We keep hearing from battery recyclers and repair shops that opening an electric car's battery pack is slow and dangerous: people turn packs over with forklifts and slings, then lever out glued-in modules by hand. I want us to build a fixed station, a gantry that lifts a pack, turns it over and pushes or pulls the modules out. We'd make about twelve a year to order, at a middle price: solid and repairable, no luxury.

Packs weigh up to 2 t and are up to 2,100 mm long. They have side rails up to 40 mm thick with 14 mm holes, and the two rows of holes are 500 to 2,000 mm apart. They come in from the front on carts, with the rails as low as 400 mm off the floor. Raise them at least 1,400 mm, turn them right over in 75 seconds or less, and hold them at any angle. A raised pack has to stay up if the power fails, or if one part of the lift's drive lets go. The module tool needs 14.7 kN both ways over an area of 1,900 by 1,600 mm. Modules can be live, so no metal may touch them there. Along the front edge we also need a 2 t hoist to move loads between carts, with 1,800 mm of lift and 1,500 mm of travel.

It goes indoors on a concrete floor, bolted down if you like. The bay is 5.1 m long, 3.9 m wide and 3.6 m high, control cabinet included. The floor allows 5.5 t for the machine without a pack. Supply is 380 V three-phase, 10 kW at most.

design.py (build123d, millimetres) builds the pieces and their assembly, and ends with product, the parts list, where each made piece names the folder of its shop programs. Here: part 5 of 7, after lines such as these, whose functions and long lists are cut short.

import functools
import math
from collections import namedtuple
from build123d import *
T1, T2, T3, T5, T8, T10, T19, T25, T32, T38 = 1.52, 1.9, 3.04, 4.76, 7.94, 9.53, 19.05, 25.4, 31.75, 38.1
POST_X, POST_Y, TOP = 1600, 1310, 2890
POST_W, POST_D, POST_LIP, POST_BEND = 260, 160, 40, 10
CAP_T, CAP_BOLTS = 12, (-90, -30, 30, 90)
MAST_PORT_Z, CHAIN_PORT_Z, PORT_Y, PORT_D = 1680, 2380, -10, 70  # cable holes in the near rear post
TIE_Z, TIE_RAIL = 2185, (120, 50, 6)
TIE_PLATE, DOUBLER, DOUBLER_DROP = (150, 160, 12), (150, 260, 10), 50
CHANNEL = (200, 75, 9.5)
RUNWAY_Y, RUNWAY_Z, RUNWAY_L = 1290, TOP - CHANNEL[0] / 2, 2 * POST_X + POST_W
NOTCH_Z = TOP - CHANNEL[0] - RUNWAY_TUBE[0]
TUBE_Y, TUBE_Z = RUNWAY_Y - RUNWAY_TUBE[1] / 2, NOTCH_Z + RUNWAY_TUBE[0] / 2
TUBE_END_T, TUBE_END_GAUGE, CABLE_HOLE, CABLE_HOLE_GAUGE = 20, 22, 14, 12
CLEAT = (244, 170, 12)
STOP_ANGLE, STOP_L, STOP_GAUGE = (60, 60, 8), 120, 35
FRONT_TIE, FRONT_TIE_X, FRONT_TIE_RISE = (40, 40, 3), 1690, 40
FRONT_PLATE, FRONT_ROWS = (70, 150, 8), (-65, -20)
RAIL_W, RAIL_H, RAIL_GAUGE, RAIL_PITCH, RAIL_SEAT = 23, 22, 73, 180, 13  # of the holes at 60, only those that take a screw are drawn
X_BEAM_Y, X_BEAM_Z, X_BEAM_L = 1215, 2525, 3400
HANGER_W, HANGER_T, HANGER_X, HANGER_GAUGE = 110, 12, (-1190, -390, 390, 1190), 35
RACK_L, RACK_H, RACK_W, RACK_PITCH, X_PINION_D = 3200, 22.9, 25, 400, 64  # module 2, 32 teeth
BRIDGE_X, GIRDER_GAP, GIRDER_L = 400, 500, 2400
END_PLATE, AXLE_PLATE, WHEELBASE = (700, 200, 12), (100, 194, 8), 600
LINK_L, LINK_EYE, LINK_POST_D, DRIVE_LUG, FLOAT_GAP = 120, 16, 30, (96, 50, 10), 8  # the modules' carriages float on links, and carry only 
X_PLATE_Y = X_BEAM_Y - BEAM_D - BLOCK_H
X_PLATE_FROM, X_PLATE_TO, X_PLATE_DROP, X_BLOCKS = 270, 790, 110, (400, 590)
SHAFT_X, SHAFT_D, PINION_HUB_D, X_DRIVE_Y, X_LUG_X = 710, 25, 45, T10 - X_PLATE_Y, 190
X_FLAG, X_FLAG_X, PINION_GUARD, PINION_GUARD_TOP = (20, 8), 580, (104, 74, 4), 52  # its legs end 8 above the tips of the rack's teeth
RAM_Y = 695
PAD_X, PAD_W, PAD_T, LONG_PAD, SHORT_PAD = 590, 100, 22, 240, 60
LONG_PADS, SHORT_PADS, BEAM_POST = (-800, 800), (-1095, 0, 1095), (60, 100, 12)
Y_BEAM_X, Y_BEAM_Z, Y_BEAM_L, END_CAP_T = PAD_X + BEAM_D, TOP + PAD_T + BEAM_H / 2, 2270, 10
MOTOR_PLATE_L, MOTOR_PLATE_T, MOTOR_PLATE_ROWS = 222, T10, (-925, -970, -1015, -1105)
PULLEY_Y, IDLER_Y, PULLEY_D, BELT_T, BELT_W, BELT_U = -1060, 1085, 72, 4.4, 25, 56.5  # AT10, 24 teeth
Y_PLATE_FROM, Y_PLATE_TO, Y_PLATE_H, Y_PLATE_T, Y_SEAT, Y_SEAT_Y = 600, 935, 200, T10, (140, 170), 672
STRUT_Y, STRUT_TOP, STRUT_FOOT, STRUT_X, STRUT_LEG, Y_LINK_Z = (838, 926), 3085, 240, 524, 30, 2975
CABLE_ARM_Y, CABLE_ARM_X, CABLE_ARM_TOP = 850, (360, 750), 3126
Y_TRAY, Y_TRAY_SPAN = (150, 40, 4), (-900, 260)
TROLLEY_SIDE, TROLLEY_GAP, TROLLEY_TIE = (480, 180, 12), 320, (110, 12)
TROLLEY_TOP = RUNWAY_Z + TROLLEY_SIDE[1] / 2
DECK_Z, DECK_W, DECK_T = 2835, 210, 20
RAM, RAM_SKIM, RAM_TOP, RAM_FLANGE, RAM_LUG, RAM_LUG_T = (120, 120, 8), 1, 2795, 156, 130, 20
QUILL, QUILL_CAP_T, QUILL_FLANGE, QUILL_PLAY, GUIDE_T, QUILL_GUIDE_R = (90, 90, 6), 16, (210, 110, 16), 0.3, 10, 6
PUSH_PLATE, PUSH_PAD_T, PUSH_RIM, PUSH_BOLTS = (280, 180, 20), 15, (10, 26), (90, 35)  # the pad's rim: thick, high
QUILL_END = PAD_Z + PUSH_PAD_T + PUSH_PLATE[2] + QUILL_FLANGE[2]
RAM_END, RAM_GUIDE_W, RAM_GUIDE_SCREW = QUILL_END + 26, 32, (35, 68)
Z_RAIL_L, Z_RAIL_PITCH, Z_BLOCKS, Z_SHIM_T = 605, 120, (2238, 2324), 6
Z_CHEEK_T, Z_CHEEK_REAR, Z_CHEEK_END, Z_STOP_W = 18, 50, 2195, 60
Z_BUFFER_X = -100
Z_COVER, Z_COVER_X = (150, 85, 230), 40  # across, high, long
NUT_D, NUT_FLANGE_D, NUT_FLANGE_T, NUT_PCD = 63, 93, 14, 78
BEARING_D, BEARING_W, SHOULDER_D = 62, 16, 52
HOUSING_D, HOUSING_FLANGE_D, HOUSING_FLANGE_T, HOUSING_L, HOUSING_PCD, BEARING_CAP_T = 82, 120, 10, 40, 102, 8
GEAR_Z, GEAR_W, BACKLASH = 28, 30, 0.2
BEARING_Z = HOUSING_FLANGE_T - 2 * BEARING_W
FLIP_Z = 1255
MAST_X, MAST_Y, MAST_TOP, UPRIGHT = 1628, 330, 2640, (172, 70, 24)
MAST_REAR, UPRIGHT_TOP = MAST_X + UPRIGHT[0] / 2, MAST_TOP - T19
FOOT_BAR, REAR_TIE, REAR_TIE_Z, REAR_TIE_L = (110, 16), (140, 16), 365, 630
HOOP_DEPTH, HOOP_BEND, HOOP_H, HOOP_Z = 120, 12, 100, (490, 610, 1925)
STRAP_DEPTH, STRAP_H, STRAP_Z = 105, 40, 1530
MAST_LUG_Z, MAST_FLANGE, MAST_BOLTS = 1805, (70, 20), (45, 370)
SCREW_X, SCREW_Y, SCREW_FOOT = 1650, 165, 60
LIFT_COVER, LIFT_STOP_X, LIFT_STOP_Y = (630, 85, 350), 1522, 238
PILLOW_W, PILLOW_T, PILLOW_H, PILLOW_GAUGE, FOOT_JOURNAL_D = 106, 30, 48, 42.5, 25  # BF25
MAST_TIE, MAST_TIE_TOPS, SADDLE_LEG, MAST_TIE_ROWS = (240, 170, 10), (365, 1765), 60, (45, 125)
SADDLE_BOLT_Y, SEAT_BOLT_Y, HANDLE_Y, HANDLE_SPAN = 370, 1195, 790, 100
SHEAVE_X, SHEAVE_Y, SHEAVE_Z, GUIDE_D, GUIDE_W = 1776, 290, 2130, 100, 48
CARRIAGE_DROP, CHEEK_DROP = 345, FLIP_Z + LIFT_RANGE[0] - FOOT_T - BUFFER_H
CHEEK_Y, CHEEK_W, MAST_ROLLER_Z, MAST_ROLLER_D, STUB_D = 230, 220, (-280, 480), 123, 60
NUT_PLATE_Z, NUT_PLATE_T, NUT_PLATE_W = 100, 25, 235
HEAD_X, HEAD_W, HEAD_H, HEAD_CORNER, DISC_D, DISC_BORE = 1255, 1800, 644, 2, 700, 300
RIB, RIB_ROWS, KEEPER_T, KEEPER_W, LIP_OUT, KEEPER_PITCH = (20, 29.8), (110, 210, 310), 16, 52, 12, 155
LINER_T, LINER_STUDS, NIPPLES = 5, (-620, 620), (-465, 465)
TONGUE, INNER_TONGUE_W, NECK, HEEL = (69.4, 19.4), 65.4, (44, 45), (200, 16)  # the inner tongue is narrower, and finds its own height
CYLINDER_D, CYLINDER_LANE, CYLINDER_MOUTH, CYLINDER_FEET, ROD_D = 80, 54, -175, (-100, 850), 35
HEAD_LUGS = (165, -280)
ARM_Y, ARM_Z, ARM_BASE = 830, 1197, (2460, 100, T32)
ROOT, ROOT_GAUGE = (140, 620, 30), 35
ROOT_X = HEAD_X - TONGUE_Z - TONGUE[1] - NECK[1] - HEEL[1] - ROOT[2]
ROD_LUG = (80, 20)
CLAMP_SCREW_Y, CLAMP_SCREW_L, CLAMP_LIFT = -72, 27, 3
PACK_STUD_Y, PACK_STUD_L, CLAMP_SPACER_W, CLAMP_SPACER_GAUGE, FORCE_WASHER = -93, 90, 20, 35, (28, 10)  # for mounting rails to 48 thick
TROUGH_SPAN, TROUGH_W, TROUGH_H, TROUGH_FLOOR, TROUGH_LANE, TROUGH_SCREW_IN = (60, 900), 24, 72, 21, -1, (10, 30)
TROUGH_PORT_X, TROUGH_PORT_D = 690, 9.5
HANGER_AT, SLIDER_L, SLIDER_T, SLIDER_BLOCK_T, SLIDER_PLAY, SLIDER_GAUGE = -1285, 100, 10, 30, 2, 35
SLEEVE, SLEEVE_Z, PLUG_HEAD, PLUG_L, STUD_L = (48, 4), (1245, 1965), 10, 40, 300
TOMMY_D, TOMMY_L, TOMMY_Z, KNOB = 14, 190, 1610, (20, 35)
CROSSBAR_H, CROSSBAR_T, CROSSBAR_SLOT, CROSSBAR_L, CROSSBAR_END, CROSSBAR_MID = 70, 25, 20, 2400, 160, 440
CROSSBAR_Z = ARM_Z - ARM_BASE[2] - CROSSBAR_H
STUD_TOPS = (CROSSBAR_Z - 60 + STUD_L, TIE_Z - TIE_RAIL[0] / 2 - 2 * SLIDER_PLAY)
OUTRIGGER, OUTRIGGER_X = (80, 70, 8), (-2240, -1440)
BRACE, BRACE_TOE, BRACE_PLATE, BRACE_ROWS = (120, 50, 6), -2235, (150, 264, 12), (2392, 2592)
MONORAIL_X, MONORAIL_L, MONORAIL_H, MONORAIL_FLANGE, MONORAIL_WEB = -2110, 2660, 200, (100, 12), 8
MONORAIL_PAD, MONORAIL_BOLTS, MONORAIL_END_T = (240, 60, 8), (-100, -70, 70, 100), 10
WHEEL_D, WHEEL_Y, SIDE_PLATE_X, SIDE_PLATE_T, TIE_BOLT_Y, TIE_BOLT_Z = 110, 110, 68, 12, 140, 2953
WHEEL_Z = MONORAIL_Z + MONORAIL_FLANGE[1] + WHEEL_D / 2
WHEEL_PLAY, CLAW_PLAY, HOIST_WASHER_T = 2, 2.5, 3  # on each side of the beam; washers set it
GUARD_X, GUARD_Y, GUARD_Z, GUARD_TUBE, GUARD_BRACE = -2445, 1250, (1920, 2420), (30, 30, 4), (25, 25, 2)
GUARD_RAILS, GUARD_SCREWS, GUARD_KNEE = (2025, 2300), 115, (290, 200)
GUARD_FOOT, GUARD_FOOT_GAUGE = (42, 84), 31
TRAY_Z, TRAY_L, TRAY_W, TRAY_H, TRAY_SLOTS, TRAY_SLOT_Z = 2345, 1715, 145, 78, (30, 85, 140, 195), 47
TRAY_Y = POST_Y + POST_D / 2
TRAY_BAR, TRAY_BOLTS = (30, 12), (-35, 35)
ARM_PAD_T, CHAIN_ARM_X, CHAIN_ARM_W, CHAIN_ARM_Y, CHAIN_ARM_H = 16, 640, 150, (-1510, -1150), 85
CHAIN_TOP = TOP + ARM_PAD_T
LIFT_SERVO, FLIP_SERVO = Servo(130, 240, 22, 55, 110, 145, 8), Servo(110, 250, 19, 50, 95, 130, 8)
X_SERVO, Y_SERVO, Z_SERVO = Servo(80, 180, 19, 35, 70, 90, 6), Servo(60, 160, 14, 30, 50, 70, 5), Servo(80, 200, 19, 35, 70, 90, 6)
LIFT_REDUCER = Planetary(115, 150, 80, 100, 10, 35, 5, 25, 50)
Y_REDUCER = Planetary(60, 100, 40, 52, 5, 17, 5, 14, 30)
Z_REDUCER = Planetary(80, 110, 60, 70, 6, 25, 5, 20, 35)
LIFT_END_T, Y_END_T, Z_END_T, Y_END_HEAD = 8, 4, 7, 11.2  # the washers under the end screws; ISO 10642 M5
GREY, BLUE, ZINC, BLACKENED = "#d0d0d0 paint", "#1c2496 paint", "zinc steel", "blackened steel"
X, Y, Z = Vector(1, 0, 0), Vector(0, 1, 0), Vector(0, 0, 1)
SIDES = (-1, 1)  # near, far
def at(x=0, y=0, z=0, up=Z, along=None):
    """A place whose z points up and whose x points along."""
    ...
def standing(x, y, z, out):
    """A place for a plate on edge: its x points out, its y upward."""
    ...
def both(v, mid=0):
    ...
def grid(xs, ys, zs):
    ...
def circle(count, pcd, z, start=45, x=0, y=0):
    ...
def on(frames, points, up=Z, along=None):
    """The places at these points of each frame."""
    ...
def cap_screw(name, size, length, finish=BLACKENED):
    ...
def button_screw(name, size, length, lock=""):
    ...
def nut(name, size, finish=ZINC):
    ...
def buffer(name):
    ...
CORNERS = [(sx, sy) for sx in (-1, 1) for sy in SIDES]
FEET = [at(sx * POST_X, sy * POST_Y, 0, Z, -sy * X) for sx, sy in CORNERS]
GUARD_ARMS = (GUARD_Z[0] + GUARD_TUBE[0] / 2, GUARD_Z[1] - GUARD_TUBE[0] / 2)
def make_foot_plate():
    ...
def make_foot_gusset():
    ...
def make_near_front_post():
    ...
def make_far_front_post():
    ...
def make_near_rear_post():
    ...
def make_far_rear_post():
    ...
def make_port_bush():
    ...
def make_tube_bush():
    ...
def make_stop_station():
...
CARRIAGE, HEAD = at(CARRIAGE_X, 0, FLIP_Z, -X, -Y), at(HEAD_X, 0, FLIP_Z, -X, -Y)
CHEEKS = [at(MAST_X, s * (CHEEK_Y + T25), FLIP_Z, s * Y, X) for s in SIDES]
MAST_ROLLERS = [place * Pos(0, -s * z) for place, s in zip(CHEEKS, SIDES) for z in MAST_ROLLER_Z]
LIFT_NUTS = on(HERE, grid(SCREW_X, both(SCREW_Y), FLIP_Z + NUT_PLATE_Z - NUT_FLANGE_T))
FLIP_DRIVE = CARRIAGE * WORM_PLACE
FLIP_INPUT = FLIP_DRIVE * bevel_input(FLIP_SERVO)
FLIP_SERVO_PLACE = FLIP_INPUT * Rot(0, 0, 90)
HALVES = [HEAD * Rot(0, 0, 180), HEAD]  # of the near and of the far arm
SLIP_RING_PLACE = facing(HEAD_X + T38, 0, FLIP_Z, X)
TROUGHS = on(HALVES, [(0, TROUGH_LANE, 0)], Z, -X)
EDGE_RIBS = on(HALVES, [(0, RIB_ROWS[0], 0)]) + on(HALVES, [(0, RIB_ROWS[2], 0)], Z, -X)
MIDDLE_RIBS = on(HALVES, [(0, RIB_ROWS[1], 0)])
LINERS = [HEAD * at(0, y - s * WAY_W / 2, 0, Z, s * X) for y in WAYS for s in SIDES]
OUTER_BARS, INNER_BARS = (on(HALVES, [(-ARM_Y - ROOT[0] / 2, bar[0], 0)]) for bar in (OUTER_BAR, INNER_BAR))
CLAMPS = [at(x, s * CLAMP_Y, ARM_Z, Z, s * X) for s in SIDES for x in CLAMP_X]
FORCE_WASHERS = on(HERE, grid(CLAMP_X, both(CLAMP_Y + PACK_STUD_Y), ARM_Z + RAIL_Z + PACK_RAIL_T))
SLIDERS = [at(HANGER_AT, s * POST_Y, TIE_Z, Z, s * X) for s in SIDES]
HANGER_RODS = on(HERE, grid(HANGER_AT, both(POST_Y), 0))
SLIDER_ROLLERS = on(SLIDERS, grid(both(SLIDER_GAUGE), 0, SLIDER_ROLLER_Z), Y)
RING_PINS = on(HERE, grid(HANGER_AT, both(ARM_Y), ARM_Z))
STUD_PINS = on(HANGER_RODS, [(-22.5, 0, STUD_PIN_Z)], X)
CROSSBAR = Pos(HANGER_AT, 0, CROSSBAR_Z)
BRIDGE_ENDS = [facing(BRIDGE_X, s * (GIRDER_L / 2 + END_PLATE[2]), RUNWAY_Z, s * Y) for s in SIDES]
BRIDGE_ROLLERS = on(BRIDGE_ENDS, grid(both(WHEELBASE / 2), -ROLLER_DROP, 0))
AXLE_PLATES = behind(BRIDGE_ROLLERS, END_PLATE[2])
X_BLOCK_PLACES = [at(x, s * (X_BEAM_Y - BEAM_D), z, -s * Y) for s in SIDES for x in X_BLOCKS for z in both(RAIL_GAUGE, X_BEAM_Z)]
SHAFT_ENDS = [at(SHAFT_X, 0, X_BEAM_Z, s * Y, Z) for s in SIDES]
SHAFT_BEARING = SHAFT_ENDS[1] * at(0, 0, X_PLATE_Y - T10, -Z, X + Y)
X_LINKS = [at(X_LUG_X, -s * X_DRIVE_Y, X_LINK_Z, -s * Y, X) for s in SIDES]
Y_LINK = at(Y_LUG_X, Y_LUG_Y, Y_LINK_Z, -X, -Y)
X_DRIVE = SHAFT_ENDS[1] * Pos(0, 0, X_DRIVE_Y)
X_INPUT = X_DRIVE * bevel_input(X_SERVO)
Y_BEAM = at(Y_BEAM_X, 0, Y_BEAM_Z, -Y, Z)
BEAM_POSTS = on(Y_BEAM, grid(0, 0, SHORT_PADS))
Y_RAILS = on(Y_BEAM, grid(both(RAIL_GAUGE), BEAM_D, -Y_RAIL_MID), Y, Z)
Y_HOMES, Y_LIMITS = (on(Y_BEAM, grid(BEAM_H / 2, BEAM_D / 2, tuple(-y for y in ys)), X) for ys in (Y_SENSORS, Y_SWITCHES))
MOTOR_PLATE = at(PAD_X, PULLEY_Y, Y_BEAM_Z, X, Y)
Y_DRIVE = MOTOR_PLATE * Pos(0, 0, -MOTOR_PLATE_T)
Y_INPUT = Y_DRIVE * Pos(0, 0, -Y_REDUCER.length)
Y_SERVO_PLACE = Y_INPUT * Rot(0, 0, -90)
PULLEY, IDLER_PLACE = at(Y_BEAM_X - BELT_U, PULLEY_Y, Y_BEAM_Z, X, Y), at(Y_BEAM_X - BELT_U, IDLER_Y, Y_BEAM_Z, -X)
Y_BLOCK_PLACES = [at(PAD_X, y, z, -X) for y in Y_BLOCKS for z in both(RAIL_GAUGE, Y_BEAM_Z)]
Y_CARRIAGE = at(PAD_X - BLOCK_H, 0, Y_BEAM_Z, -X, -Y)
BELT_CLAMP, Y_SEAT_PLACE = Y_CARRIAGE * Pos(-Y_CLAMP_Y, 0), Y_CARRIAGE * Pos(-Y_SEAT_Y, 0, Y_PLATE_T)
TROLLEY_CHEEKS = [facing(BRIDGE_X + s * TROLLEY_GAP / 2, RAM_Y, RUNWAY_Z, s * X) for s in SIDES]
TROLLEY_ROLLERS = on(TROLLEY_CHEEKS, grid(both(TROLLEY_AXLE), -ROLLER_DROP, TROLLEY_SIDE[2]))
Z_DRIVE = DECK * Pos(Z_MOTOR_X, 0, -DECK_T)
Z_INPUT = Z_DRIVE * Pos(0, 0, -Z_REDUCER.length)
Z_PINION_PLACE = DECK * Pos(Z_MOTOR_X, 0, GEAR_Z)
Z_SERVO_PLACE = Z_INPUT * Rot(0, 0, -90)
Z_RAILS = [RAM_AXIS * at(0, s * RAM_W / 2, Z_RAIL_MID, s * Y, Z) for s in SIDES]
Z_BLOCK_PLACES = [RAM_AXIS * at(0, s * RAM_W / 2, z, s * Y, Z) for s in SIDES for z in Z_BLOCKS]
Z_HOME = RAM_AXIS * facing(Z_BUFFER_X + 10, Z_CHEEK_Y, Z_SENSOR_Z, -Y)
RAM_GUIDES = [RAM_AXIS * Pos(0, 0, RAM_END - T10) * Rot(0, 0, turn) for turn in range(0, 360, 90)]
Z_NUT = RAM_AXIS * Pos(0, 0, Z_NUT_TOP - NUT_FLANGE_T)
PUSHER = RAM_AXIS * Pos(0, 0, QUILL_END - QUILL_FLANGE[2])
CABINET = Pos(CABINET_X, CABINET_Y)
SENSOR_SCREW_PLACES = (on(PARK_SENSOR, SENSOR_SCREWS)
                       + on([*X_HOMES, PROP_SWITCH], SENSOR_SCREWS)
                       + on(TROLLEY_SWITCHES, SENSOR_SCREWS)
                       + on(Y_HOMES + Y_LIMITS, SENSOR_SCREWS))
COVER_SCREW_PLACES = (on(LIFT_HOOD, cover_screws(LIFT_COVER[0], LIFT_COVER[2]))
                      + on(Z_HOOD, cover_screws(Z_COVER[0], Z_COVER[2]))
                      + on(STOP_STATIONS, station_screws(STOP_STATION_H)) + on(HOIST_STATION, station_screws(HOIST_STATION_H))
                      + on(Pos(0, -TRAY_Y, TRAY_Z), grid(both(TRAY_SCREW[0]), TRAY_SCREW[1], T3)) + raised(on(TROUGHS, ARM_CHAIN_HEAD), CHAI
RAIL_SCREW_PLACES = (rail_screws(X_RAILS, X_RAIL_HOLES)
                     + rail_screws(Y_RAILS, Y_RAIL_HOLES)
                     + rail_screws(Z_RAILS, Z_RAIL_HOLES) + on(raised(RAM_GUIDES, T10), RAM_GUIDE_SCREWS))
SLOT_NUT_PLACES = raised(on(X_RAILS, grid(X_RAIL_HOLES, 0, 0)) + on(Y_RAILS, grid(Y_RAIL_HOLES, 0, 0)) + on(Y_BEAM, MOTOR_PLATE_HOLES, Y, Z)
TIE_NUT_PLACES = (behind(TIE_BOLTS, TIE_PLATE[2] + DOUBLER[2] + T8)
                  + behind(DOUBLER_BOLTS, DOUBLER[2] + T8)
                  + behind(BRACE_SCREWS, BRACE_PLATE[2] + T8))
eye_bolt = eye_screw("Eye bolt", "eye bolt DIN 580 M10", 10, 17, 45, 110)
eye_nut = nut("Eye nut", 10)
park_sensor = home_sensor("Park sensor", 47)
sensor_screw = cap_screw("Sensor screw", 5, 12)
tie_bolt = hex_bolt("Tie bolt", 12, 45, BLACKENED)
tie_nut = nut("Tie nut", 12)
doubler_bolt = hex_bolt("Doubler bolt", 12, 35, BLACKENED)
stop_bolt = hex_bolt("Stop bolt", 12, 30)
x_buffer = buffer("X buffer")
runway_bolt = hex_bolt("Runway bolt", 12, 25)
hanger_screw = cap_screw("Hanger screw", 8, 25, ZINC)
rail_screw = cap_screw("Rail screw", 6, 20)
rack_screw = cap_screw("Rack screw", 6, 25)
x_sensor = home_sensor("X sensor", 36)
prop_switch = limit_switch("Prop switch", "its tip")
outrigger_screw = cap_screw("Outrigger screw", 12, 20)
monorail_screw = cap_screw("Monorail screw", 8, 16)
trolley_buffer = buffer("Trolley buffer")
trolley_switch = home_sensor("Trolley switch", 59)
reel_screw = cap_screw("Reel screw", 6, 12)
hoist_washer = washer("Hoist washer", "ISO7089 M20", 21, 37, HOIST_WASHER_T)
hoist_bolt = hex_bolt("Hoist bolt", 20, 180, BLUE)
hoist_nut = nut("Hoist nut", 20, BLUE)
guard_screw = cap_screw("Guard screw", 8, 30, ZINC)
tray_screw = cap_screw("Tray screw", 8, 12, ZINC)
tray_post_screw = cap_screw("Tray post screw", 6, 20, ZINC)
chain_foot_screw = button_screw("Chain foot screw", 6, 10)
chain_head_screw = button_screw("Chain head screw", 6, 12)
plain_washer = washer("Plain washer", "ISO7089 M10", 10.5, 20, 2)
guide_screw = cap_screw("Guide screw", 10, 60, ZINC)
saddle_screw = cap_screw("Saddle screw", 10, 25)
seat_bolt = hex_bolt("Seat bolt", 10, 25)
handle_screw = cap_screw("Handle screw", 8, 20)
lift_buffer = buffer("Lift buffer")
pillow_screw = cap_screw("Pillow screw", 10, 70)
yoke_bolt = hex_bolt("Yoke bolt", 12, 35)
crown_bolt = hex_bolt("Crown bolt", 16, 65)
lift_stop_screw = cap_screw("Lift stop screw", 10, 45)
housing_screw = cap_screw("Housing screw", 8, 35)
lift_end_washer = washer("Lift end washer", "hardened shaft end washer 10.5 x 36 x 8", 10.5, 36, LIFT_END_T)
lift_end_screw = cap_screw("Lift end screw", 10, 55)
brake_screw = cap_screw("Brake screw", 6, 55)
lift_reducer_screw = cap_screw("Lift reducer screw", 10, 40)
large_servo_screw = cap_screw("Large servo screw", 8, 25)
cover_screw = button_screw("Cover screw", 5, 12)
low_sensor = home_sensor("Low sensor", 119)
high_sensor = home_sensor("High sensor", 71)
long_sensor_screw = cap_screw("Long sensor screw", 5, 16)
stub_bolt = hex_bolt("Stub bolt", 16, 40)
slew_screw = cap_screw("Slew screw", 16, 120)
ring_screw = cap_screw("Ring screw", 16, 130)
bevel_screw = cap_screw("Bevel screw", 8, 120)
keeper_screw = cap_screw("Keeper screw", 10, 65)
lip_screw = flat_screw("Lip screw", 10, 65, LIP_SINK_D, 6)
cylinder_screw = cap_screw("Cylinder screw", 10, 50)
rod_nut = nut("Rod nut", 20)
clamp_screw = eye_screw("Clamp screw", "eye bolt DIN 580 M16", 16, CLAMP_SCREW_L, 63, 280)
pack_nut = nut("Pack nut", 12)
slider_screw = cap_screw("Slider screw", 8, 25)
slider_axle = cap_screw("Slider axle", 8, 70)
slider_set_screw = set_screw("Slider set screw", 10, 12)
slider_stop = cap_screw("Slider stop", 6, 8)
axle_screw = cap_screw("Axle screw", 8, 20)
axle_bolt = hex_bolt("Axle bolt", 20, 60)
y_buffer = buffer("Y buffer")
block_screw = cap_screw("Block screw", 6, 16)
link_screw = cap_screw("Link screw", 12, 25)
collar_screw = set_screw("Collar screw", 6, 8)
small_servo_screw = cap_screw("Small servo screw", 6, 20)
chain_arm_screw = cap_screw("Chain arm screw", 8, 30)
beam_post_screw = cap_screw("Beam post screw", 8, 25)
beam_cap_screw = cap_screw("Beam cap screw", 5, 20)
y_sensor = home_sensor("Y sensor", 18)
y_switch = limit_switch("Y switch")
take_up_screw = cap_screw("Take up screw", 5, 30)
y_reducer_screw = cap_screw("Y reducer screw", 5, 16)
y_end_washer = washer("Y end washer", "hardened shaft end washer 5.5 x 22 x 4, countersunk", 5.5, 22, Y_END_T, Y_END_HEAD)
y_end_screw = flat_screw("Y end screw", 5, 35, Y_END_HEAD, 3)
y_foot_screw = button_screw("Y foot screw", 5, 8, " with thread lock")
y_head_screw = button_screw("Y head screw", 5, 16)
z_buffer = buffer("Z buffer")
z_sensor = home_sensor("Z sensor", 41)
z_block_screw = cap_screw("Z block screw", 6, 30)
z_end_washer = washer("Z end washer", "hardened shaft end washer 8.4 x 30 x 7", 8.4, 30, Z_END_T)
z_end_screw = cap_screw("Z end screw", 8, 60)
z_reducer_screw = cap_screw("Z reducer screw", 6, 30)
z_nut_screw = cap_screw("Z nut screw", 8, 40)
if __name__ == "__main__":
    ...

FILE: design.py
    z_collar_screw = button_screw("Z collar screw", 5, 20)
    push_plate_screw = cap_screw("Push plate screw", 12, 35)
    push_pad_screw = cap_screw("Push pad screw", 5, 30)
    earth_screw = cap_screw("Earth screw", 6, 8, ZINC)
    cam_screw = button_screw("Cam screw", 6, 10)
    lock_keeper_screw = cap_screw("Lock keeper screw", 6, 16, ZINC)
    door_buffer = buffer("Door buffer")
    screen_nut = nut("Screen nut", 4)
    vent_screw = button_screw("Vent screw", 4, 8)
    backplate_screw = cap_screw("Backplate screw", 8, 16, ZINC)
    mounting_screw = button_screw("Mounting screw", 4, 6)
    breaker = rail_device("Breaker", "main circuit breaker D25, 3 poles", (54, 85, 72), 380)
    contactor = rail_device("Contactor", "safety contactor, 3 poles, 32 A, coil 24 V", (45, 80, 90), 420)
    branch_breaker = rail_device("Branch breaker", "circuit breaker C16, 3 poles", (54, 85, 72), 360)
    fuse_module = rail_device("Fuse module", "electronic fuse 24 V, 8 channels of 1 to 10 A", (45, 90, 110), 170)
    power_supply = rail_device("Power supply", "power supply 380 V to 24 V 40 A, with input fuses", (110, 125, 125), 1900)
    safety_relay = rail_device("Safety relay", "safety relay 24 V, two channels, six outputs", (45, 100, 115), 320)
    cylinder_contactor = rail_device("Cylinder contactor", "contactor 24 V DC 40 A, coil 24 V", (45, 80, 90), 420)
    cylinder_breaker = rail_device("Cylinder breaker", "circuit breaker C32 DC, 1 pole", (18, 85, 72), 120)
    controller = rail_device("Controller", "motion PLC 24 V, EtherCAT, 48 inputs, two of them fast counters, 16 outputs", (150, 100, 80), 620)
    cylinder_driver = rail_device("Cylinder driver", "DC motor driver 24 V, 2 x 15 A, Hall inputs", (70, 100, 110), 350)
    terminal_strip = rail_device("Terminal strip", "terminal strip, 60 ways with earth terminals", (380, 50, 48), 700)
    large_servo_drive = servo_drive("Large servo drive", "servo drive 380 V 2 kW 8.4 A, with STO and brake output", 90, 2500)
    small_servo_drive = servo_drive("Small servo drive", "servo drive 380 V 1 kW 3.5 A, with STO and brake output", 70, 1700)
    mains_filter = flanged_box("Mains filter", "mains filter, 3 phases, 30 A", (90, 70), 1400)
    braking_resistor = flanged_box("Braking resistor", "braking resistor 80 ohm 500 W, with thermal switch", (60, 30), 650)

    assembly = Compound(children=[
        *[place * make_foot_plate() for place in FEET],  # Foot plate
        FEET[0] * make_near_front_post(),  # Near front post-1
        FEET[1] * make_far_front_post(),  # Far front post-1
        FEET[2] * make_near_rear_post(),  # Near rear post-1
        FEET[3] * make_far_rear_post(),  # Far rear post-1
        *[place * make_foot_gusset() for place in GUSSETS],  # Foot gusset
        *[place * make_port_bush() for place in on(FEET[2], grid(POST_W / 2, PORT_Y, (MAST_PORT_Z, CHAIN_PORT_Z)), X)],  # Port bush
        *[place * make_stop_station() for place in STOP_STATIONS],  # Stop station
        HOIST_STATION * make_hoist_station(),  # Hoist station-1
        *[place * make_post_stiffener() for place in on(FEET[:2], [(0, -10, sum(BRACE_ROWS) / 2)])],  # Post stiffener
        *[place * make_post_cap() for place in raised(FEET, TOP)],  # Post cap
        *[place * make_runway_cleat() for place in [standing(sx * POST_X, sy * (RUNWAY_Y + CLEAT[2] / 2), RUNWAY_Z, sx * X) for sx, sy in CORNERS]],  # Runway cleat
        *[place * eye_bolt for place in EYES],  # Eye bolt
        *[place * eye_nut for place in behind(EYES, T8)],  # Eye nut
        *[place * make_doubler() for place in INNER_FACES + OUTER_FACES],  # Doubler
        PARK_SENSOR * park_sensor,  # Park sensor-1
        *[place * sensor_screw for place in SENSOR_SCREW_PLACES],  # Sensor screw
        *[place * make_tie_plate() for place in raised(INNER_FACES, DOUBLER[2])],  # Tie plate
        *[place * make_tie_rail() for place in TIE_RAILS],  # Tie rail
        *[place * tie_bolt for place in TIE_BOLTS],  # Tie bolt
        *[place * tie_nut for place in TIE_NUT_PLACES],  # Tie nut
        *[place * doubler_bolt for place in DOUBLER_BOLTS + BRACE_SCREWS],  # Doubler bolt
        *[place * make_runway() for place in lengthwise(RUNWAY_Y, RUNWAY_Z)],  # Runway
        *[place * make_runway_tube() for place in lengthwise(TUBE_Y, TUBE_Z)],  # Runway tube
        at(-POST_X, -TUBE_Y, NOTCH_Z, -Z) * make_tube_bush(),  # Tube bush-1
        *[place * make_tube_end() for place in TUBE_ENDS],  # Tube end
        *[place * make_runway_stop() for place in RUNWAY_STOPS],  # Runway stop
        *[place * stop_bolt for place in on(RUNWAY_STOPS, grid(STOP_GAUGE, STOP_ANGLE[2], both(STOP_GAUGE)), Y) + on(FRONT_PLATES, grid(0, FRONT_ROWS, FRONT_PLATE[2]))],  # Stop bolt
        *[place * x_buffer for place in on(RUNWAY_STOPS, [(0, STOP_GAUGE, 0)], -X)],  # X buffer
        at(-FRONT_TIE_X, 0, RUNWAY_Z + FRONT_TIE_RISE, Y) * make_front_tie(),  # Front tie-1
        *[place * make_front_tie_plate() for place in FRONT_PLATES],  # Front tie plate
        *[place * runway_bolt for place in [at(FRONT_TIE_X, s * WEB_Y, RUNWAY_Z + z, -s * Y) for s in SIDES for z in FRONT_ROWS]],  # Runway bolt

        *[place * make_beam_hanger() for place in BEAM_HANGERS],  # Beam hanger
        *[place * hanger_screw for place in on(BEAM_HANGERS, grid(both(RAIL_GAUGE), -HANGER_T, both(HANGER_GAUGE)), -Y)],  # Hanger screw
        X_BEAMS[0] * make_near_x_beam(),  # Near x beam-1
        X_BEAMS[1] * make_far_x_beam(),  # Far x beam-1
        *[place * make_x_rail() for place in X_RAILS],  # X rail
        *[place * rail_screw for place in RAIL_SCREW_PLACES],  # Rail screw
        *[place * make_slot_nut() for place in SLOT_NUT_PLACES],  # Slot nut
        *[place * rack_screw for place in on(X_BEAMS, [(x, y + RACK_W - 8, z) for x, y, z in RACK_HOLES], Y)],  # Rack screw
        *[place * make_x_rack() for place in X_BEAMS],  # X rack
        *[place * x_sensor for place in X_HOMES],  # X sensor
        PROP_SWITCH * prop_switch,  # Prop switch-1
        *[place * make_outrigger() for place in OUTRIGGERS],  # Outrigger
        *[place * make_knee_brace() for place in BRACES],  # Knee brace
        *[place * make_brace_plate() for place in [standing(BRACE_FOOT_X + BRACE_PLATE[2] / 2, s * POST_Y, 0, -s * Y) for s in SIDES]],  # Brace plate
        *[place * outrigger_screw for place in on(OUTRIGGERS, [(OUTRIGGER[2] - OUTRIGGER[0] / 2, 0, x - POST_X) for x in CAP_BOLTS], X)],  # Outrigger screw
        *[place * make_monorail_flange() for place in on(MONORAIL, grid(0, 0, (0, MONORAIL_H - MONORAIL_FLANGE[1])))],  # Monorail flange
        MONORAIL * make_monorail_web(),  # Monorail web-1
        *[place * make_monorail_end() for place in on(MONORAIL, grid(0, both((MONORAIL_L + MONORAIL_END_T) / 2), 0))],  # Monorail end
        *[place * make_monorail_pad() for place in MONORAIL_PADS],  # Monorail pad
        *[place * monorail_screw for place in on(MONORAIL_PADS, grid(MONORAIL_BOLTS, 0, 0))],  # Monorail screw
        *[place * make_trolley_stop() for place in on(HERE, grid(MONORAIL_X, both(TROLLEY_STOP_Y + TROLLEY_STOP_T / 2), WHEEL_Z))],  # Trolley stop
        *[place * trolley_buffer for place in [at(MONORAIL_X + TROLLEY_STOP_X, s * TROLLEY_STOP_Y, WHEEL_Z, -s * Y) for s in SIDES]],  # Trolley buffer
        *[place * trolley_switch for place in TROLLEY_SWITCHES],  # Trolley switch
        REEL * make_cable_reel(),  # Cable reel-1
        *[place * reel_screw for place in on(REEL, REEL_SCREWS)],  # Reel screw
        HOIST_PLACE * make_trolley_drive_side(),  # Trolley drive side-1
        HOIST_PLACE * make_trolley_idle_side(),  # Trolley idle side-1
        HOIST_PLACE * make_hoist_body(),  # Hoist body-1
        *[place * make_trolley_drive_wheel() for place in WHEELS[0]],  # Trolley drive wheel
        *[place * make_trolley_idle_wheel() for place in WHEELS[1]],  # Trolley idle wheel
        *[place * hoist_bolt for place in HOIST_BOLTS],  # Hoist bolt
        *[place * hoist_washer for place in on(HOIST_PLACE, grid((-SIDE_PLATE_X, SIDE_PLATE_X - HOIST_WASHER_T), both(TIE_BOLT_Y), TIE_BOLT_Z), X)],  # Hoist washer
        *[place * hoist_nut for place in behind(HOIST_BOLTS, 2 * (SIDE_PLATE_X + SIDE_PLATE_T))],  # Hoist nut
        DRUM * make_hoist_drum(),  # Hoist drum-1
        HOOK * make_hook_block(),  # Hook block-1
        GUARD * make_guard_panel(),  # Guard panel-1
        *[place * make_guard_upright() for place in on(HERE, grid(GUARD_FRAME_X, both(GUARD_Y), GUARD_MID))],  # Guard upright
        *[place * make_guard_arm() for place in on(HERE, grid(GUARD_FRAME_X + GUARD_TUBE[0] / 2, both(GUARD_Y), GUARD_ARMS), X)],  # Guard arm
        *[place * make_guard_knee() for place in GUARD_KNEES],  # Guard knee
        *[place * make_guard_rail() for place in on(HERE, grid(GUARD_X + T2 + GUARD_BRACE[0] / 2, 0, GUARD_RAILS), Y)],  # Guard rail
        *[place * make_lower_guard_foot() for place in GUARD_FEET[0]],  # Lower guard foot
        *[place * make_upper_guard_foot() for place in GUARD_FEET[1]],  # Upper guard foot
        *[place * guard_screw for place in on(GUARD_FEET[0] + GUARD_FEET[1], grid(0, both(GUARD_FOOT_GAUGE), 0), -Z)],  # Guard screw
        *[place * make_chain_tray() for place in TRAYS],  # Chain tray
        *[place * tray_screw for place in [at(x, -TRAY_Y - T3, TRAY_Z + TRAY_SLOT_Z, -Y) for s in TRAY_SLOTS[::3] for x in both(TRAY_L - s)]],  # Tray screw
        Pos(0, TRAY_POST_Y, TIE_Z) * make_tray_post(),  # Tray post-1
        Pos(0, -TRAY_Y, TRAY_Z) * make_tray_arm(),  # Tray arm-1
        standing(0, TRAY_POST_Y - TRAY_BAR[1], TRAY_Z - TRAY_BAR[1], -Y) * make_tray_knee(),  # Tray knee-1
        *[place * tray_post_screw for place in on(Pos(0, TRAY_POST_Y, TIE_Z), grid(0, -TRAY_BAR[1], TRAY_BOLTS), -Y)],  # Tray post screw
        HERE * make_cable_chain(),  # Cable chain-1
        HERE * make_chain_end(),  # Chain end-1
        *[place * chain_foot_screw for place in behind(on(HERE, CHAIN_FOOT), T3)],  # Chain foot screw
        *[place * chain_head_screw for place in raised(on(HERE, CHAIN_HEAD), T5)],  # Chain head screw
        HERE * make_mast_base(),  # Mast base-1
        Pos(MAST_X, -MAST_Y) * make_near_upright(),  # Near upright-1
        at(MAST_X, MAST_Y, 0, Z, -X) * make_far_upright(),  # Far upright-1
        Pos(SCREW_X + PILLOW_H, 0) * make_foot_bar(),  # Foot bar-1
        Pos(MAST_REAR, 0, REAR_TIE_Z) * make_rear_tie(),  # Rear tie-1
        *[place * make_hoop() for place in on(HERE, grid(MAST_REAR, 0, HOOP_Z))],  # Hoop
        Pos(MAST_REAR, 0, STRAP_Z) * make_strap(),  # Strap-1
        *[place * make_mast_lug() for place in [standing(MAST_REAR, y, MAST_LUG_Z, X) for y in both(MAST_Y - 20)]],  # Mast lug
        *[place * make_mast_flange() for place in [at(MAST_X, 0, UPRIGHT_TOP, Z, s * X) for s in SIDES]],  # Mast flange
        GUIDE * make_guide_arm(),  # Guide arm-1
        GUIDE * make_cable_guide(),  # Cable guide-1
        *[place * plain_washer for place in [GUIDE * Pos(0, 0, GUIDE_W)] + on(SHAFT_BEARING, FLANGE_SCREWS)],  # Plain washer
        GUIDE * Pos(0, 0, GUIDE_W + 2) * guide_screw,  # Guide screw-1
        *[place * make_tie_saddle() for place in SADDLES],  # Tie saddle
        *[place * make_tie_seat() for place in SEATS],  # Tie seat
        *[place * make_lower_mast_tie() for place in MAST_TIES[0]],  # Lower mast tie
        *[place * make_upper_mast_tie() for place in MAST_TIES[1]],  # Upper mast tie
        *[place * make_tie_shim() for place in TIE_SHIMS],  # Tie shim
        *[place * saddle_screw for place in [f * at(s * SADDLE_W / 2, SADDLE_BOLT_Y - MAST_Y, -z, s * X) for f in SADDLES for s in SIDES for z in MAST_TIE_ROWS]],  # Saddle screw
        *[place * seat_bolt for place in [at(POST_X + sx * (SEAT_W / 2 - MAST_TIE[2]), sy * SEAT_BOLT_Y, top - z, -sx * X) for sx, sy in CORNERS for top in MAST_TIE_TOPS for z in MAST_TIE_ROWS]],  # Seat bolt
        *[place * make_handle() for place in HANDLES],  # Handle
        *[place * handle_screw for place in behind(on(HANDLES, HANDLE_FEET), MAST_TIE[2])],  # Handle screw
        *[place * lift_buffer for place in on(HERE, grid(CHEEK_BUFFER_X, both(CHEEK_Y + T25 / 2), FLIP_Z - CHEEK_DROP), -Z) + behind(LIFT_STOPS, LIFT_STOP_L)],  # Lift buffer
        *[place * make_pillow_block() for place in PILLOWS],  # Pillow block
        *[place * make_pillow_ring() for place in PILLOWS],  # Pillow ring
        *[place * pillow_screw for place in on(PILLOWS, PILLOW_SEATS, -X)],  # Pillow screw
        Pos(0, 0, UPRIGHT_TOP) * make_yoke(),  # Yoke-1
        *[place * make_yoke_lug() for place in raised(TUBE_ENDS, TUBE_END_T)],  # Yoke lug
        *[place * yoke_bolt for place in raised(on(TUBE_ENDS, TUBE_END_HOLES), TUBE_END_T)],  # Yoke bolt
        CROWN * make_crown(),  # Crown-1
        *[place * crown_bolt for place in on(CROWN, MAST_BOLT_HOLES)],  # Crown bolt
        *[place * make_lift_stop() for place in LIFT_STOPS],  # Lift stop
        *[place * lift_stop_screw for place in raised(LIFT_STOPS, T25)],  # Lift stop screw
        *[place * make_lift_screw() for place in SPINDLES[:2]],  # Lift screw
        *[place * make_lift_nut() for place in LIFT_NUTS],  # Lift nut
        *[place * make_screw_brake() for place in BRAKES],  # Screw brake
        *[place * make_brake_hub() for place in BRAKE_HUBS],  # Brake hub
        *[place * make_brake_key() for place in SPINDLES[:2]],  # Brake key
        *[place * brake_screw for place in on(BRAKES, BRAKE_SCREWS, -Z)],  # Brake screw
        *[place * make_bearing_housing() for place in SCREW_SEATS],  # Bearing housing
        *[place * make_outer_ring() for place in on(SCREW_SEATS, grid(0, 0, (BEARING_Z, BEARING_Z + BEARING_W)))],  # Outer ring
        *[place * make_inner_ring() for place in on(SCREW_SEATS, grid(0, 0, (BEARING_Z, BEARING_Z + BEARING_W)))],  # Inner ring
        *[place * make_bearing_cap() for place in raised(SCREW_SEATS, HOUSING_FLANGE_T)],  # Bearing cap
        *[place * housing_screw for place in on(SCREW_SEATS, HOUSING_SCREWS) + on(LIFT_NUTS, NUT_SCREWS, -Z) + raised(on(SLIP_RING_PLACE, [TETHER_END], Y), NUT_PLATE_T)],  # Housing screw
        *[place * make_gear_spacer() for place in raised(SPINDLES, HOUSING_FLANGE_T)],  # Gear spacer
        *[place * make_key() for place in SPINDLES],  # Key
        *[place * make_lock_nut() for place in raised(SPINDLES, GEAR_Z + GEAR_W)],  # Lock nut
        *[place * make_lift_gear() for place in raised(SPINDLES[:2], GEAR_Z)],  # Lift gear
        LIFT_PINION_PLACE * make_lift_pinion(),  # Lift pinion-1
        LIFT_PINION_PLACE * Pos(0, 0, GEAR_W) * lift_end_washer,  # Lift end washer-1
        LIFT_PINION_PLACE * Pos(0, 0, GEAR_W + LIFT_END_T) * lift_end_screw,  # Lift end screw-1
        LIFT_DRIVE * make_lift_reducer(),  # Lift reducer-1
        LIFT_DRIVE * make_lift_sun(),  # Lift sun-1
        LIFT_DRIVE * make_lift_carrier(),  # Lift carrier-1
        *[place * lift_reducer_screw for place in on(LIFT_DRIVE, circle(4, LIFT_REDUCER.pcd, T25))],  # Lift reducer screw
        LIFT_SERVO_PLACE * make_lift_servo(),  # Lift servo-1
        LIFT_SERVO_PLACE * make_lift_rotor(),  # Lift rotor-1
        *[place * large_servo_screw for place in flange_screws(LIFT_SERVO_PLACE, LIFT_SERVO) + flange_screws(FLIP_SERVO_PLACE, FLIP_SERVO)],  # Large servo screw
        LIFT_HOOD * make_lift_cover(),  # Lift cover-1
        *[place * make_lift_cover_end() for place in [LIFT_HOOD * standing(x, 0, 0, Y) for x in both((LIFT_COVER[2] - T1) / 2)]],  # Lift cover end
        *[place * cover_screw for place in COVER_SCREW_PLACES],  # Cover screw
        LOW_SENSOR * low_sensor,  # Low sensor-1
        HIGH_SENSOR * high_sensor,  # High sensor-1
        *[place * long_sensor_screw for place in on([LOW_SENSOR, HIGH_SENSOR], SENSOR_SCREWS) + on(Z_HOME, SENSOR_SCREWS)],  # Long sensor screw
        CARRIAGE * make_carriage_plate(),  # Carriage plate-1
        CHEEKS[0] * make_near_cheek(),  # Near cheek-1
        CHEEKS[1] * make_far_cheek(),  # Far cheek-1
        Pos(0, 0, FLIP_Z + NUT_PLATE_Z) * make_nut_plate(),  # Nut plate-1
        *[place * make_mast_roller_hub() for place in MAST_ROLLERS],  # Mast roller hub
        *[place * make_mast_roller_tyre() for place in MAST_ROLLERS],  # Mast roller tyre
        *[place * make_stub_washer() for place in behind(MAST_ROLLERS, T25)],  # Stub washer
        *[place * stub_bolt for place in behind(MAST_ROLLERS, T25 + T8)],  # Stub bolt
        CARRIAGE * make_slew_housing(),  # Slew housing-1
        CARRIAGE * make_slew_ring(),  # Slew ring-1
        CARRIAGE * make_slew_worm(),  # Slew worm-1
        *[place * slew_screw for place in on(CARRIAGE, SLEW_BOLTS)],  # Slew screw
        *[place * ring_screw for place in on(CARRIAGE, RING_BOLTS, -Z)],  # Ring screw
        FLIP_DRIVE * make_flip_reducer(),  # Flip reducer-1
        FLIP_DRIVE * make_flip_bevel_wheel(),  # Flip bevel wheel-1
        FLIP_DRIVE * make_flip_bevel_pinion(),  # Flip bevel pinion-1
        *[place * bevel_screw for place in on(FLIP_DRIVE, BEVEL_SCREWS) + on(X_DRIVE, BEVEL_SCREWS)],  # Bevel screw
        FLIP_SERVO_PLACE * make_flip_servo(),  # Flip servo-1
        FLIP_INPUT * make_flip_rotor(),  # Flip rotor-1
        HEAD * make_head_back(),  # Head back-1
        HEAD * Pos(0, 0, -T38) * make_head_disc(),  # Head disc-1
        *[place * make_edge_rib() for place in EDGE_RIBS],  # Edge rib
        *[place * make_edge_lip() for place in EDGE_RIBS],  # Edge lip
        *[place * make_middle_rib() for place in MIDDLE_RIBS],  # Middle rib
        *[place * make_keeper() for place in MIDDLE_RIBS],  # Keeper
        *[place * keeper_screw for place in on(MIDDLE_RIBS, grid(KEEPER_SCREWS, 0, RIB[1] + KEEPER_T)) + behind(on(CLAMPS, SPACER_SCREWS), -CLAMP_BOTTOM)],  # Keeper screw
        *[place * lip_screw for place in on(EDGE_RIBS, grid(KEEPER_SCREWS, 0, RIB[1] + KEEPER_T))],  # Lip screw
        *[place * make_slide_liner() for place in LINERS],  # Slide liner
        *[place * make_grease_nipple() for place in behind(on(HEAD, grid(NIPPLES, WAYS, 0)), T38)],  # Grease nipple
        *[place * make_head_lug() for place in [standing(HEAD_X + T38, y, FLIP_Z + z, X) for y in both(HEAD_W / 2 - T19) for z in HEAD_LUGS]],  # Head lug
        *[place * make_arm_cylinder() for place in HALVES],  # Arm cylinder
        *[place * make_cylinder_rod() for place in HALVES],  # Cylinder rod
        *[place * cylinder_screw for place in behind(on(HALVES, CYLINDER_SCREWS), T38)],  # Cylinder screw
        *[place * rod_nut for place in on(HALVES, [(ROD_SHOULDER - ROD_LUG[1], CYLINDER_LANE, CYLINDER_Z)], -X)],  # Rod nut
        SLIP_RING_PLACE * make_slip_ring_rotor(),  # Slip ring rotor-1
        SLIP_RING_PLACE * make_slip_ring_stator(),  # Slip ring stator-1
        *[place * make_trough_side() for place in TROUGHS + on(TROUGHS, [(sum(TROUGH_SPAN), 0, T1)], Z, -X)],  # Trough side
        *[place * make_trough_bush() for place in on(TROUGHS, [(TROUGH_PORT_X, 0, 2 * T1)])],  # Trough bush
        *[place * make_arm_chain() for place in TROUGHS],  # Arm chain
        *[place * make_arm_chain_end() for place in TROUGHS],  # Arm chain end
        *[place * make_chain_lug() for place in TROUGHS],  # Chain lug
        *[place * make_outer_tongue() for place in OUTER_BARS],  # Outer tongue
        *[place * make_outer_neck() for place in OUTER_BARS],  # Outer neck
        *[place * make_inner_tongue() for place in INNER_BARS],  # Inner tongue
        *[place * make_inner_neck() for place in INNER_BARS],  # Inner neck
        *[place * make_bar_heel() for place in raised(OUTER_BARS + INNER_BARS, ROOT_BACK - HEEL[1])],  # Bar heel
        *[place * make_root_plate() for place in on(HALVES, [(-ARM_Y, 0, ROOT_BACK)])],  # Root plate
        *[place * make_rod_lug() for place in on(HALVES, [(-ARM_Y, CYLINDER_LANE, 0)])],  # Rod lug
        *[place * make_arm_base() for place in on(HERE, grid(0, both(ARM_Y), ARM_Z))],  # Arm base
        *[place * make_arm_rib() for place in [standing(0, y, ARM_Z, X) for y in both(ARM_Y)]],  # Arm rib
        *[place * make_root_gusset() for place in [standing(ROOT_X, y, ARM_Z - ARM_BASE[2], -X) for arm in both(ARM_Y) for y in both(ROOT_GAUGE, arm)]],  # Root gusset
        *[place * make_root_ear() for place in [standing(ROOT_X, y, FLIP_Z + ROOT[1] / 2 - 10, -X) for arm in both(ARM_Y) for y in both(ROOT_GAUGE, arm)]],  # Root ear
        *[place * make_clamp_back() for place in CLAMPS],  # Clamp back
        *[place * make_upper_jaw() for place in CLAMPS],  # Upper jaw
        *[place * make_lower_jaw() for place in CLAMPS],  # Lower jaw
        *[place * make_jaw_pad() for place in CLAMPS],  # Jaw pad
        *[place * make_clamp_strip() for place in CLAMPS],  # Clamp strip
        *[place * rack_screw for place in on(CLAMPS, CLAMP_STRIP_SCREWS, Y)],  # Rack screw
        *[place * clamp_screw for place in on(CLAMPS, [(0, CLAMP_SCREW_Y, -ARM_BASE[2] - CLAMP_SCREW_L)], -Z)],  # Clamp screw

        *[place * make_clamp_spacer() for place in CLAMPS],  # Clamp spacer
        *[place * make_pack_stud() for place in on(CLAMPS, [(0, PACK_STUD_Y, PACK_STUD_L + 0.5)])],  # Pack stud
        *[place * make_force_washer() for place in FORCE_WASHERS],  # Force washer
        *[place * pack_nut for place in raised(FORCE_WASHERS, FORCE_WASHER[1])],  # Pack nut
        HERE * make_battery_pack(),  # Battery pack-1
        *[place * make_slider_front() for place in SLIDERS],  # Slider front
        *[place * make_slider_back() for place in SLIDERS],  # Slider back
        *[place * make_slider_top() for place in SLIDERS],  # Slider top
        *[place * make_slider_shoe() for place in SLIDERS],  # Slider shoe
        *[place * make_slider_roller() for place in SLIDER_ROLLERS],  # Slider roller
        *[place * slider_axle for place in on(SLIDERS, SLIDER_AXLES, -Y)],  # Slider axle
        SLIDERS[1] * Pos(PROP_SWITCH_X - HANGER_AT, 0, SLIDER_Z[1]) * make_prop_flag(),  # Prop flag-1
        *[place * make_slider_bottom() for place in raised(SLIDERS, SLIDER_Z[0] + SLIDER_BLOCK_T / 2)],  # Slider bottom
        *[place * slider_screw for place in on(SLIDERS, SLIDER_SCREWS, -Y)],  # Slider screw
        *[place * slider_set_screw for place in on(SLIDERS, grid(both(SLIDER_GAUGE), SLIDER_IN + SLIDER_T, 0), Y)],  # Slider set screw
        *[place * slider_stop for place in on(HERE, grid(HANGER_STOP_X, both(POST_Y), TIE_Z - TIE_RAIL[0] / 2), -Z)],  # Slider stop
        *[place * make_hanger_stud() for place in raised(HANGER_RODS, STUD_TOPS[1])],  # Hanger stud
        *[place * make_lower_stud() for place in raised(HANGER_RODS, STUD_TOPS[0])],  # Lower stud
        *[place * make_sleeve() for place in HANGER_RODS],  # Sleeve
        *[place * make_sleeve_plug() for place in raised(HANGER_RODS, SLEEVE_Z[1])],  # Sleeve plug
        *[place * make_lower_plug() for place in behind(HANGER_RODS, -SLEEVE_Z[0])],  # Lower plug
        *[place * make_tommy_bar() for place in on(HANGER_RODS, [(0, 0, TOMMY_Z)], X)],  # Tommy bar
        *[place * make_tommy_knob() for place in [rod * at(s * TOMMY_L / 2, 0, TOMMY_Z, s * X) for rod in HANGER_RODS for s in SIDES]],  # Tommy knob
        *[place * make_crossbar_flat() for place in on(CROSSBAR, grid(both((CROSSBAR_SLOT + CROSSBAR_T) / 2), 0, 0))],  # Crossbar flat
        *[place * make_crossbar_end() for place in [CROSSBAR * Rot(0, 0, 180), CROSSBAR]],  # Crossbar end
        CROSSBAR * make_crossbar_filler(),  # Crossbar filler-1
        *[place * make_wing_nut() for place in behind(HANGER_RODS, -CROSSBAR_Z)],  # Wing nut
        *[place * make_ring_pin() for place in RING_PINS],  # Ring pin
        *[place * make_pin_nut() for place in behind(RING_PINS, ARM_Z - CROSSBAR_Z)],  # Pin nut
        at(BRIDGE_X - GIRDER_GAP / 2, 0, RUNWAY_Z, Y, Z) * make_front_girder(),  # Front girder-1
        at(REAR_WEB_X, 0, RUNWAY_Z, -Y, Z) * make_rear_girder(),  # Rear girder-1
        *[place * make_bridge_end() for place in BRIDGE_ENDS],  # Bridge end
        *[place * make_axle_plate() for place in AXLE_PLATES],  # Axle plate
        *[place * axle_screw for place in on(AXLE_PLATES, AXLE_SCREWS)],  # Axle screw
        *[place * axle_bolt for place in raised(AXLE_PLATES, AXLE_PLATE[2]) + behind(TROLLEY_ROLLERS, TROLLEY_SIDE[2])],  # Axle bolt
        *[place * make_roller_hub() for place in BRIDGE_ROLLERS + TROLLEY_ROLLERS],  # Roller hub
        *[place * make_roller_tyre() for place in BRIDGE_ROLLERS + TROLLEY_ROLLERS],  # Roller tyre
        *[place * y_buffer for place in on(BRIDGE_ENDS, grid(both(TROLLEY_TRACK), 0, -END_PLATE[2]), -Z)],  # Y buffer
        *[place * make_x_carriage() for place in [standing(0, y, X_BEAM_Z, X) for y in both(X_PLATE_Y - T10 / 2)]],  # X carriage
        *[place * make_x_block() for place in X_BLOCK_PLACES],  # X block
        *[place * block_screw for place in block_screws(X_BLOCK_PLACES, T10) + block_screws(Y_BLOCK_PLACES, Y_PLATE_T) + on(Y_SEAT_PLACE, Y_SEAT_SCREWS)],  # Block screw
        Pos(X_FLAG_X, 0, X_BEAM_Z - X_PLATE_DROP) * make_x_flag(),  # X flag-1
        *[place * make_pinion_guard() for place in [at(SHAFT_X, s * X_PLATE_Y, X_BEAM_Z + PINION_GUARD_TOP, s * Y, s * X) for s in SIDES]],  # Pinion guard
        *[place * make_drive_lug() for place in [*X_LINKS, Y_LINK]],  # Drive lug
        *[place * make_drive_link() for place in [*X_LINKS, Y_LINK]],  # Drive link
        *[place * link_screw for place in on([*X_LINKS, Y_LINK], LINK_EYES)],  # Link screw
        SHAFT_ENDS[1] * make_cross_shaft(),  # Cross shaft-1
        *[place * make_x_pinion() for place in SHAFT_ENDS],  # X pinion
        *[place * make_shaft_pin() for place in on(SHAFT_ENDS, [(22.5, 0, X_PINION_PIN)], -X) + on(X_DRIVE, [(-22.5, 0, BEVEL_PIN_Z)], X) + STUD_PINS],  # Shaft pin
        SHAFT_BEARING * make_flange_bearing(),  # Flange bearing-1
        SHAFT_BEARING * make_bearing_insert(),  # Bearing insert-1
        *[place * seat_bolt for place in raised(on(SHAFT_BEARING, FLANGE_SCREWS), 2)],  # Seat bolt
        SHAFT_BEARING * at(SHAFT_D / 2 + 8, 0, COLLAR_Z, X) * collar_screw,  # Collar screw-1
        X_DRIVE * make_x_reducer(),  # X reducer-1
        X_DRIVE * make_x_bevel_wheel(),  # X bevel wheel-1
        X_DRIVE * make_x_bevel_pinion(),  # X bevel pinion-1
        X_INPUT * make_x_servo(),  # X servo-1
        X_INPUT * make_x_rotor(),  # X rotor-1
        *[place * small_servo_screw for place in flange_screws(X_INPUT, X_SERVO) + flange_screws(Z_SERVO_PLACE, Z_SERVO) + on(SLIP_RING_PLACE, SLIP_SCREWS)],  # Small servo screw
        Pos(CHAIN_ARM_X, 0, CHAIN_TOP) * make_chain_arm(),  # Chain arm-1
        Pos(REAR_WEB_X - CHANNEL[1] / 2, CHAIN_ARM_SCREWS[0][1], TOP) * make_chain_arm_pad(),  # Chain arm pad-1
        *[place * chain_arm_screw for place in on(HERE, CHAIN_ARM_SCREWS)],  # Chain arm screw
        *[place * make_long_pad() for place in on(HERE, grid(PAD_X, LONG_PADS, TOP))],  # Long pad
        *[place * make_short_pad() for place in on(HERE, grid(PAD_X, SHORT_PADS, TOP))],  # Short pad
        *[place * make_beam_post() for place in BEAM_POSTS],  # Beam post
        *[place * beam_post_screw for place in on(BEAM_POSTS, grid(BEAM_POST_HOLES, -BEAM_POST[2], 0), -Y)],  # Beam post screw
        Y_BEAM * make_y_beam(),  # Y beam-1
        *[place * make_beam_cap() for place in on(Y_BEAM, grid(0, 0, both((Y_BEAM_L + END_CAP_T) / 2)))],  # Beam cap
        *[place * beam_cap_screw for place in [Y_BEAM * at(x, y, s * (Y_BEAM_L / 2 + END_CAP_T), s * Z) for s in SIDES for x, y, _ in END_CAP_HOLES]],  # Beam cap screw
        *[place * make_y_rail() for place in Y_RAILS],  # Y rail
        *[place * y_sensor for place in Y_HOMES],  # Y sensor
        *[place * y_switch for place in Y_LIMITS],  # Y switch
        MOTOR_PLATE * make_y_motor_plate(),  # Y motor plate-1
        *[place * small_servo_screw for place in raised(on(Y_BEAM, MOTOR_PLATE_HOLES, Y), MOTOR_PLATE_T)],  # Small servo screw
        *[place * take_up_screw for place in raised(on(Y_BEAM, TAKE_UP_SCREWS), Y_BEAM_L / 2 + END_CAP_T)],  # Take up screw
        Y_DRIVE * make_y_reducer(),  # Y reducer-1
        Y_DRIVE * make_y_sun(),  # Y sun-1
        Y_DRIVE * make_y_carrier(),  # Y carrier-1
        *[place * y_reducer_screw for place in on(MOTOR_PLATE, circle(4, Y_REDUCER.pcd, 0))],  # Y reducer screw
        Y_SERVO_PLACE * make_y_servo(),  # Y servo-1
        Y_INPUT * make_y_rotor(),  # Y rotor-1
        *[place * beam_cap_screw for place in flange_screws(Y_SERVO_PLACE, Y_SERVO)],  # Beam cap screw
        PULLEY * make_y_pulley(),  # Y pulley-1
        PULLEY * Pos(0, 0, BELT_W / 2 + 3) * y_end_washer,  # Y end washer-1
        PULLEY * Pos(0, 0, BELT_W / 2 + 3 + Y_END_T) * y_end_screw,  # Y end screw-1
        IDLER_PLACE * make_y_idler(),  # Y idler-1
        IDLER_PLACE * make_idler_stud(),  # Idler stud-1
        PULLEY * Pos((IDLER_Y - PULLEY_Y) / 2, 0) * make_y_belt(),  # Y belt-1
        BELT_CLAMP * make_belt_clamp(),  # Belt clamp-1
        *[place * small_servo_screw for place in raised(on(BELT_CLAMP, BELT_CLAMP_SCREWS), Y_PLATE_T)],  # Small servo screw
        *[place * make_y_block() for place in Y_BLOCK_PLACES],  # Y block
        Y_CARRIAGE * make_y_carriage(),  # Y carriage-1
        Pos(0, RAM_Y, Y_BEAM_Z + Y_PLATE_H / 2) * make_y_flag(),  # Y flag-1
        Y_SEAT_PLACE * make_y_seat(),  # Y seat-1
        *[place * make_y_strut() for place in [standing(0, y, 0, X) for y in STRUT_Y]],  # Y strut
        Y_LINK * Pos(LINK_L, 0) * make_link_post(),  # Link post-1
        standing(0, CABLE_ARM_Y, 0, X) * make_cable_arm(),  # Cable arm-1
        at(REAR_WEB_X, 0, TOP, Y) * make_y_tray(),  # Y tray-1
        HERE * make_y_chain(),  # Y chain-1
        HERE * make_y_chain_end(),  # Y chain end-1
        *[place * y_foot_screw for place in behind(on(HERE, Y_CHAIN_FOOT), Y_TRAY[2]) + on(TROUGHS, TROUGH_SCREWS) + behind(on(TROUGHS, ARM_CHAIN_FOOT), 2 * T1)],  # Y foot screw
        *[place * y_head_screw for place in raised(on(HERE, Y_CHAIN_HEAD, Y), T8)],  # Y head screw
        *[place * make_trolley_cheek() for place in TROLLEY_CHEEKS],  # Trolley cheek
        *[place * make_trolley_tie() for place in on(RAM_AXIS, grid(0, both((TROLLEY_SIDE[0] - TROLLEY_TIE[0]) / 2), TROLLEY_TOP))],  # Trolley tie
        DECK * make_deck(),  # Deck-1
        *[place * make_z_cheek() for place in [RAM_AXIS * standing(0, y, 0, X) for y in both(Z_CHEEK_Y + Z_CHEEK_T / 2)]],  # Z cheek
        RAM_AXIS * Pos(Z_BUFFER_X, 0, Z_STOP_TOP) * make_z_stop(),  # Z stop-1
        *[place * z_buffer for place in [RAM_AXIS * Pos(Z_BUFFER_X, 0, Z_STOP_TOP), DECK * at(Z_BUFFER_X, 0, -DECK_T, -Z)]],  # Z buffer
        Z_HOME * z_sensor,  # Z sensor-1
        *[place * make_z_block() for place in Z_BLOCK_PLACES],  # Z block
        *[place * make_z_shim() for place in Z_BLOCK_PLACES],  # Z shim
        *[place * z_block_screw for place in block_screws(Z_BLOCK_PLACES, Z_SHIM_T + Z_CHEEK_T)],  # Z block screw
        SPINDLES[2] * make_z_screw(),  # Z screw-1
        SPINDLES[2] * Pos(0, 0, GEAR_Z) * make_z_gear(),  # Z gear-1
        Z_PINION_PLACE * make_z_pinion(),  # Z pinion-1
        Z_PINION_PLACE * Pos(0, 0, GEAR_W) * z_end_washer,  # Z end washer-1
        Z_PINION_PLACE * Pos(0, 0, GEAR_W + Z_END_T) * z_end_screw,  # Z end screw-1
        Z_DRIVE * make_z_reducer(),  # Z reducer-1
        Z_DRIVE * make_z_sun(),  # Z sun-1
        Z_DRIVE * make_z_carrier(),  # Z carrier-1
        *[place * z_reducer_screw for place in on(Z_DRIVE, circle(4, Z_REDUCER.pcd, DECK_T))],  # Z reducer screw
        Z_SERVO_PLACE * make_z_servo(),  # Z servo-1
        Z_INPUT * make_z_rotor(),  # Z rotor-1
        Z_HOOD * make_z_cover(),  # Z cover-1
        *[place * make_z_cover_end() for place in [Z_HOOD * standing(x, 0, 0, Y) for x in both((Z_COVER[2] - T1) / 2)]],  # Z cover end
        RAM_AXIS * Pos(0, 0, RAM_END) * make_ram(),  # Ram-1
        RAM_AXIS * Pos(0, 0, RAM_TOP) * make_ram_cap(),  # Ram cap-1
        RAM_AXIS * Pos(0, 0, RAM_END) * make_ram_flange(),  # Ram flange-1
        RAM_AXIS * Pos(0, 0, RAM_LUG_TOP) * make_ram_lug(),  # Ram lug-1
        *[place * make_ram_guide() for place in RAM_GUIDES],  # Ram guide
        RAM_AXIS * make_z_hollow_screw(),  # Z hollow screw-1
        RAM_AXIS * make_z_collar(),  # Z collar-1
        *[place * z_collar_screw for place in on(RAM_AXIS * Pos(0, 0, RAM_TOP), Z_COLLAR_SCREWS)],  # Z collar screw
        RAM_AXIS * Pos(0, 0, QUILL_END) * make_quill(),  # Quill-1
        RAM_AXIS * Pos(0, 0, QUILL_TOP) * make_quill_cap(),  # Quill cap-1
        RAM_AXIS * Pos(0, 0, QUILL_TOP + GUIDE_T) * make_quill_guide(),  # Quill guide-1
        RAM_AXIS * Pos(0, 0, QUILL_END) * make_quill_flange(),  # Quill flange-1
        Z_NUT * make_z_nut(),  # Z nut-1
        *[place * z_nut_screw for place in raised(on(Z_NUT, Z_NUT_SCREWS), NUT_FLANGE_T)],  # Z nut screw
        *[place * make_z_rail() for place in Z_RAILS],  # Z rail
        PUSHER * make_push_plate(),  # Push plate-1
        PUSHER * Pos(0, 0, -PUSH_PLATE[2]) * make_push_pad(),  # Push pad-1
        *[place * push_plate_screw for place in raised(on(PUSHER, PUSH_SCREWS), QUILL_FLANGE[2])],  # Push plate screw
        *[place * push_pad_screw for place in on(PUSHER, PAD_SCREWS)],  # Push pad screw
        CABINET * make_cabinet_shell(),  # Cabinet shell-1
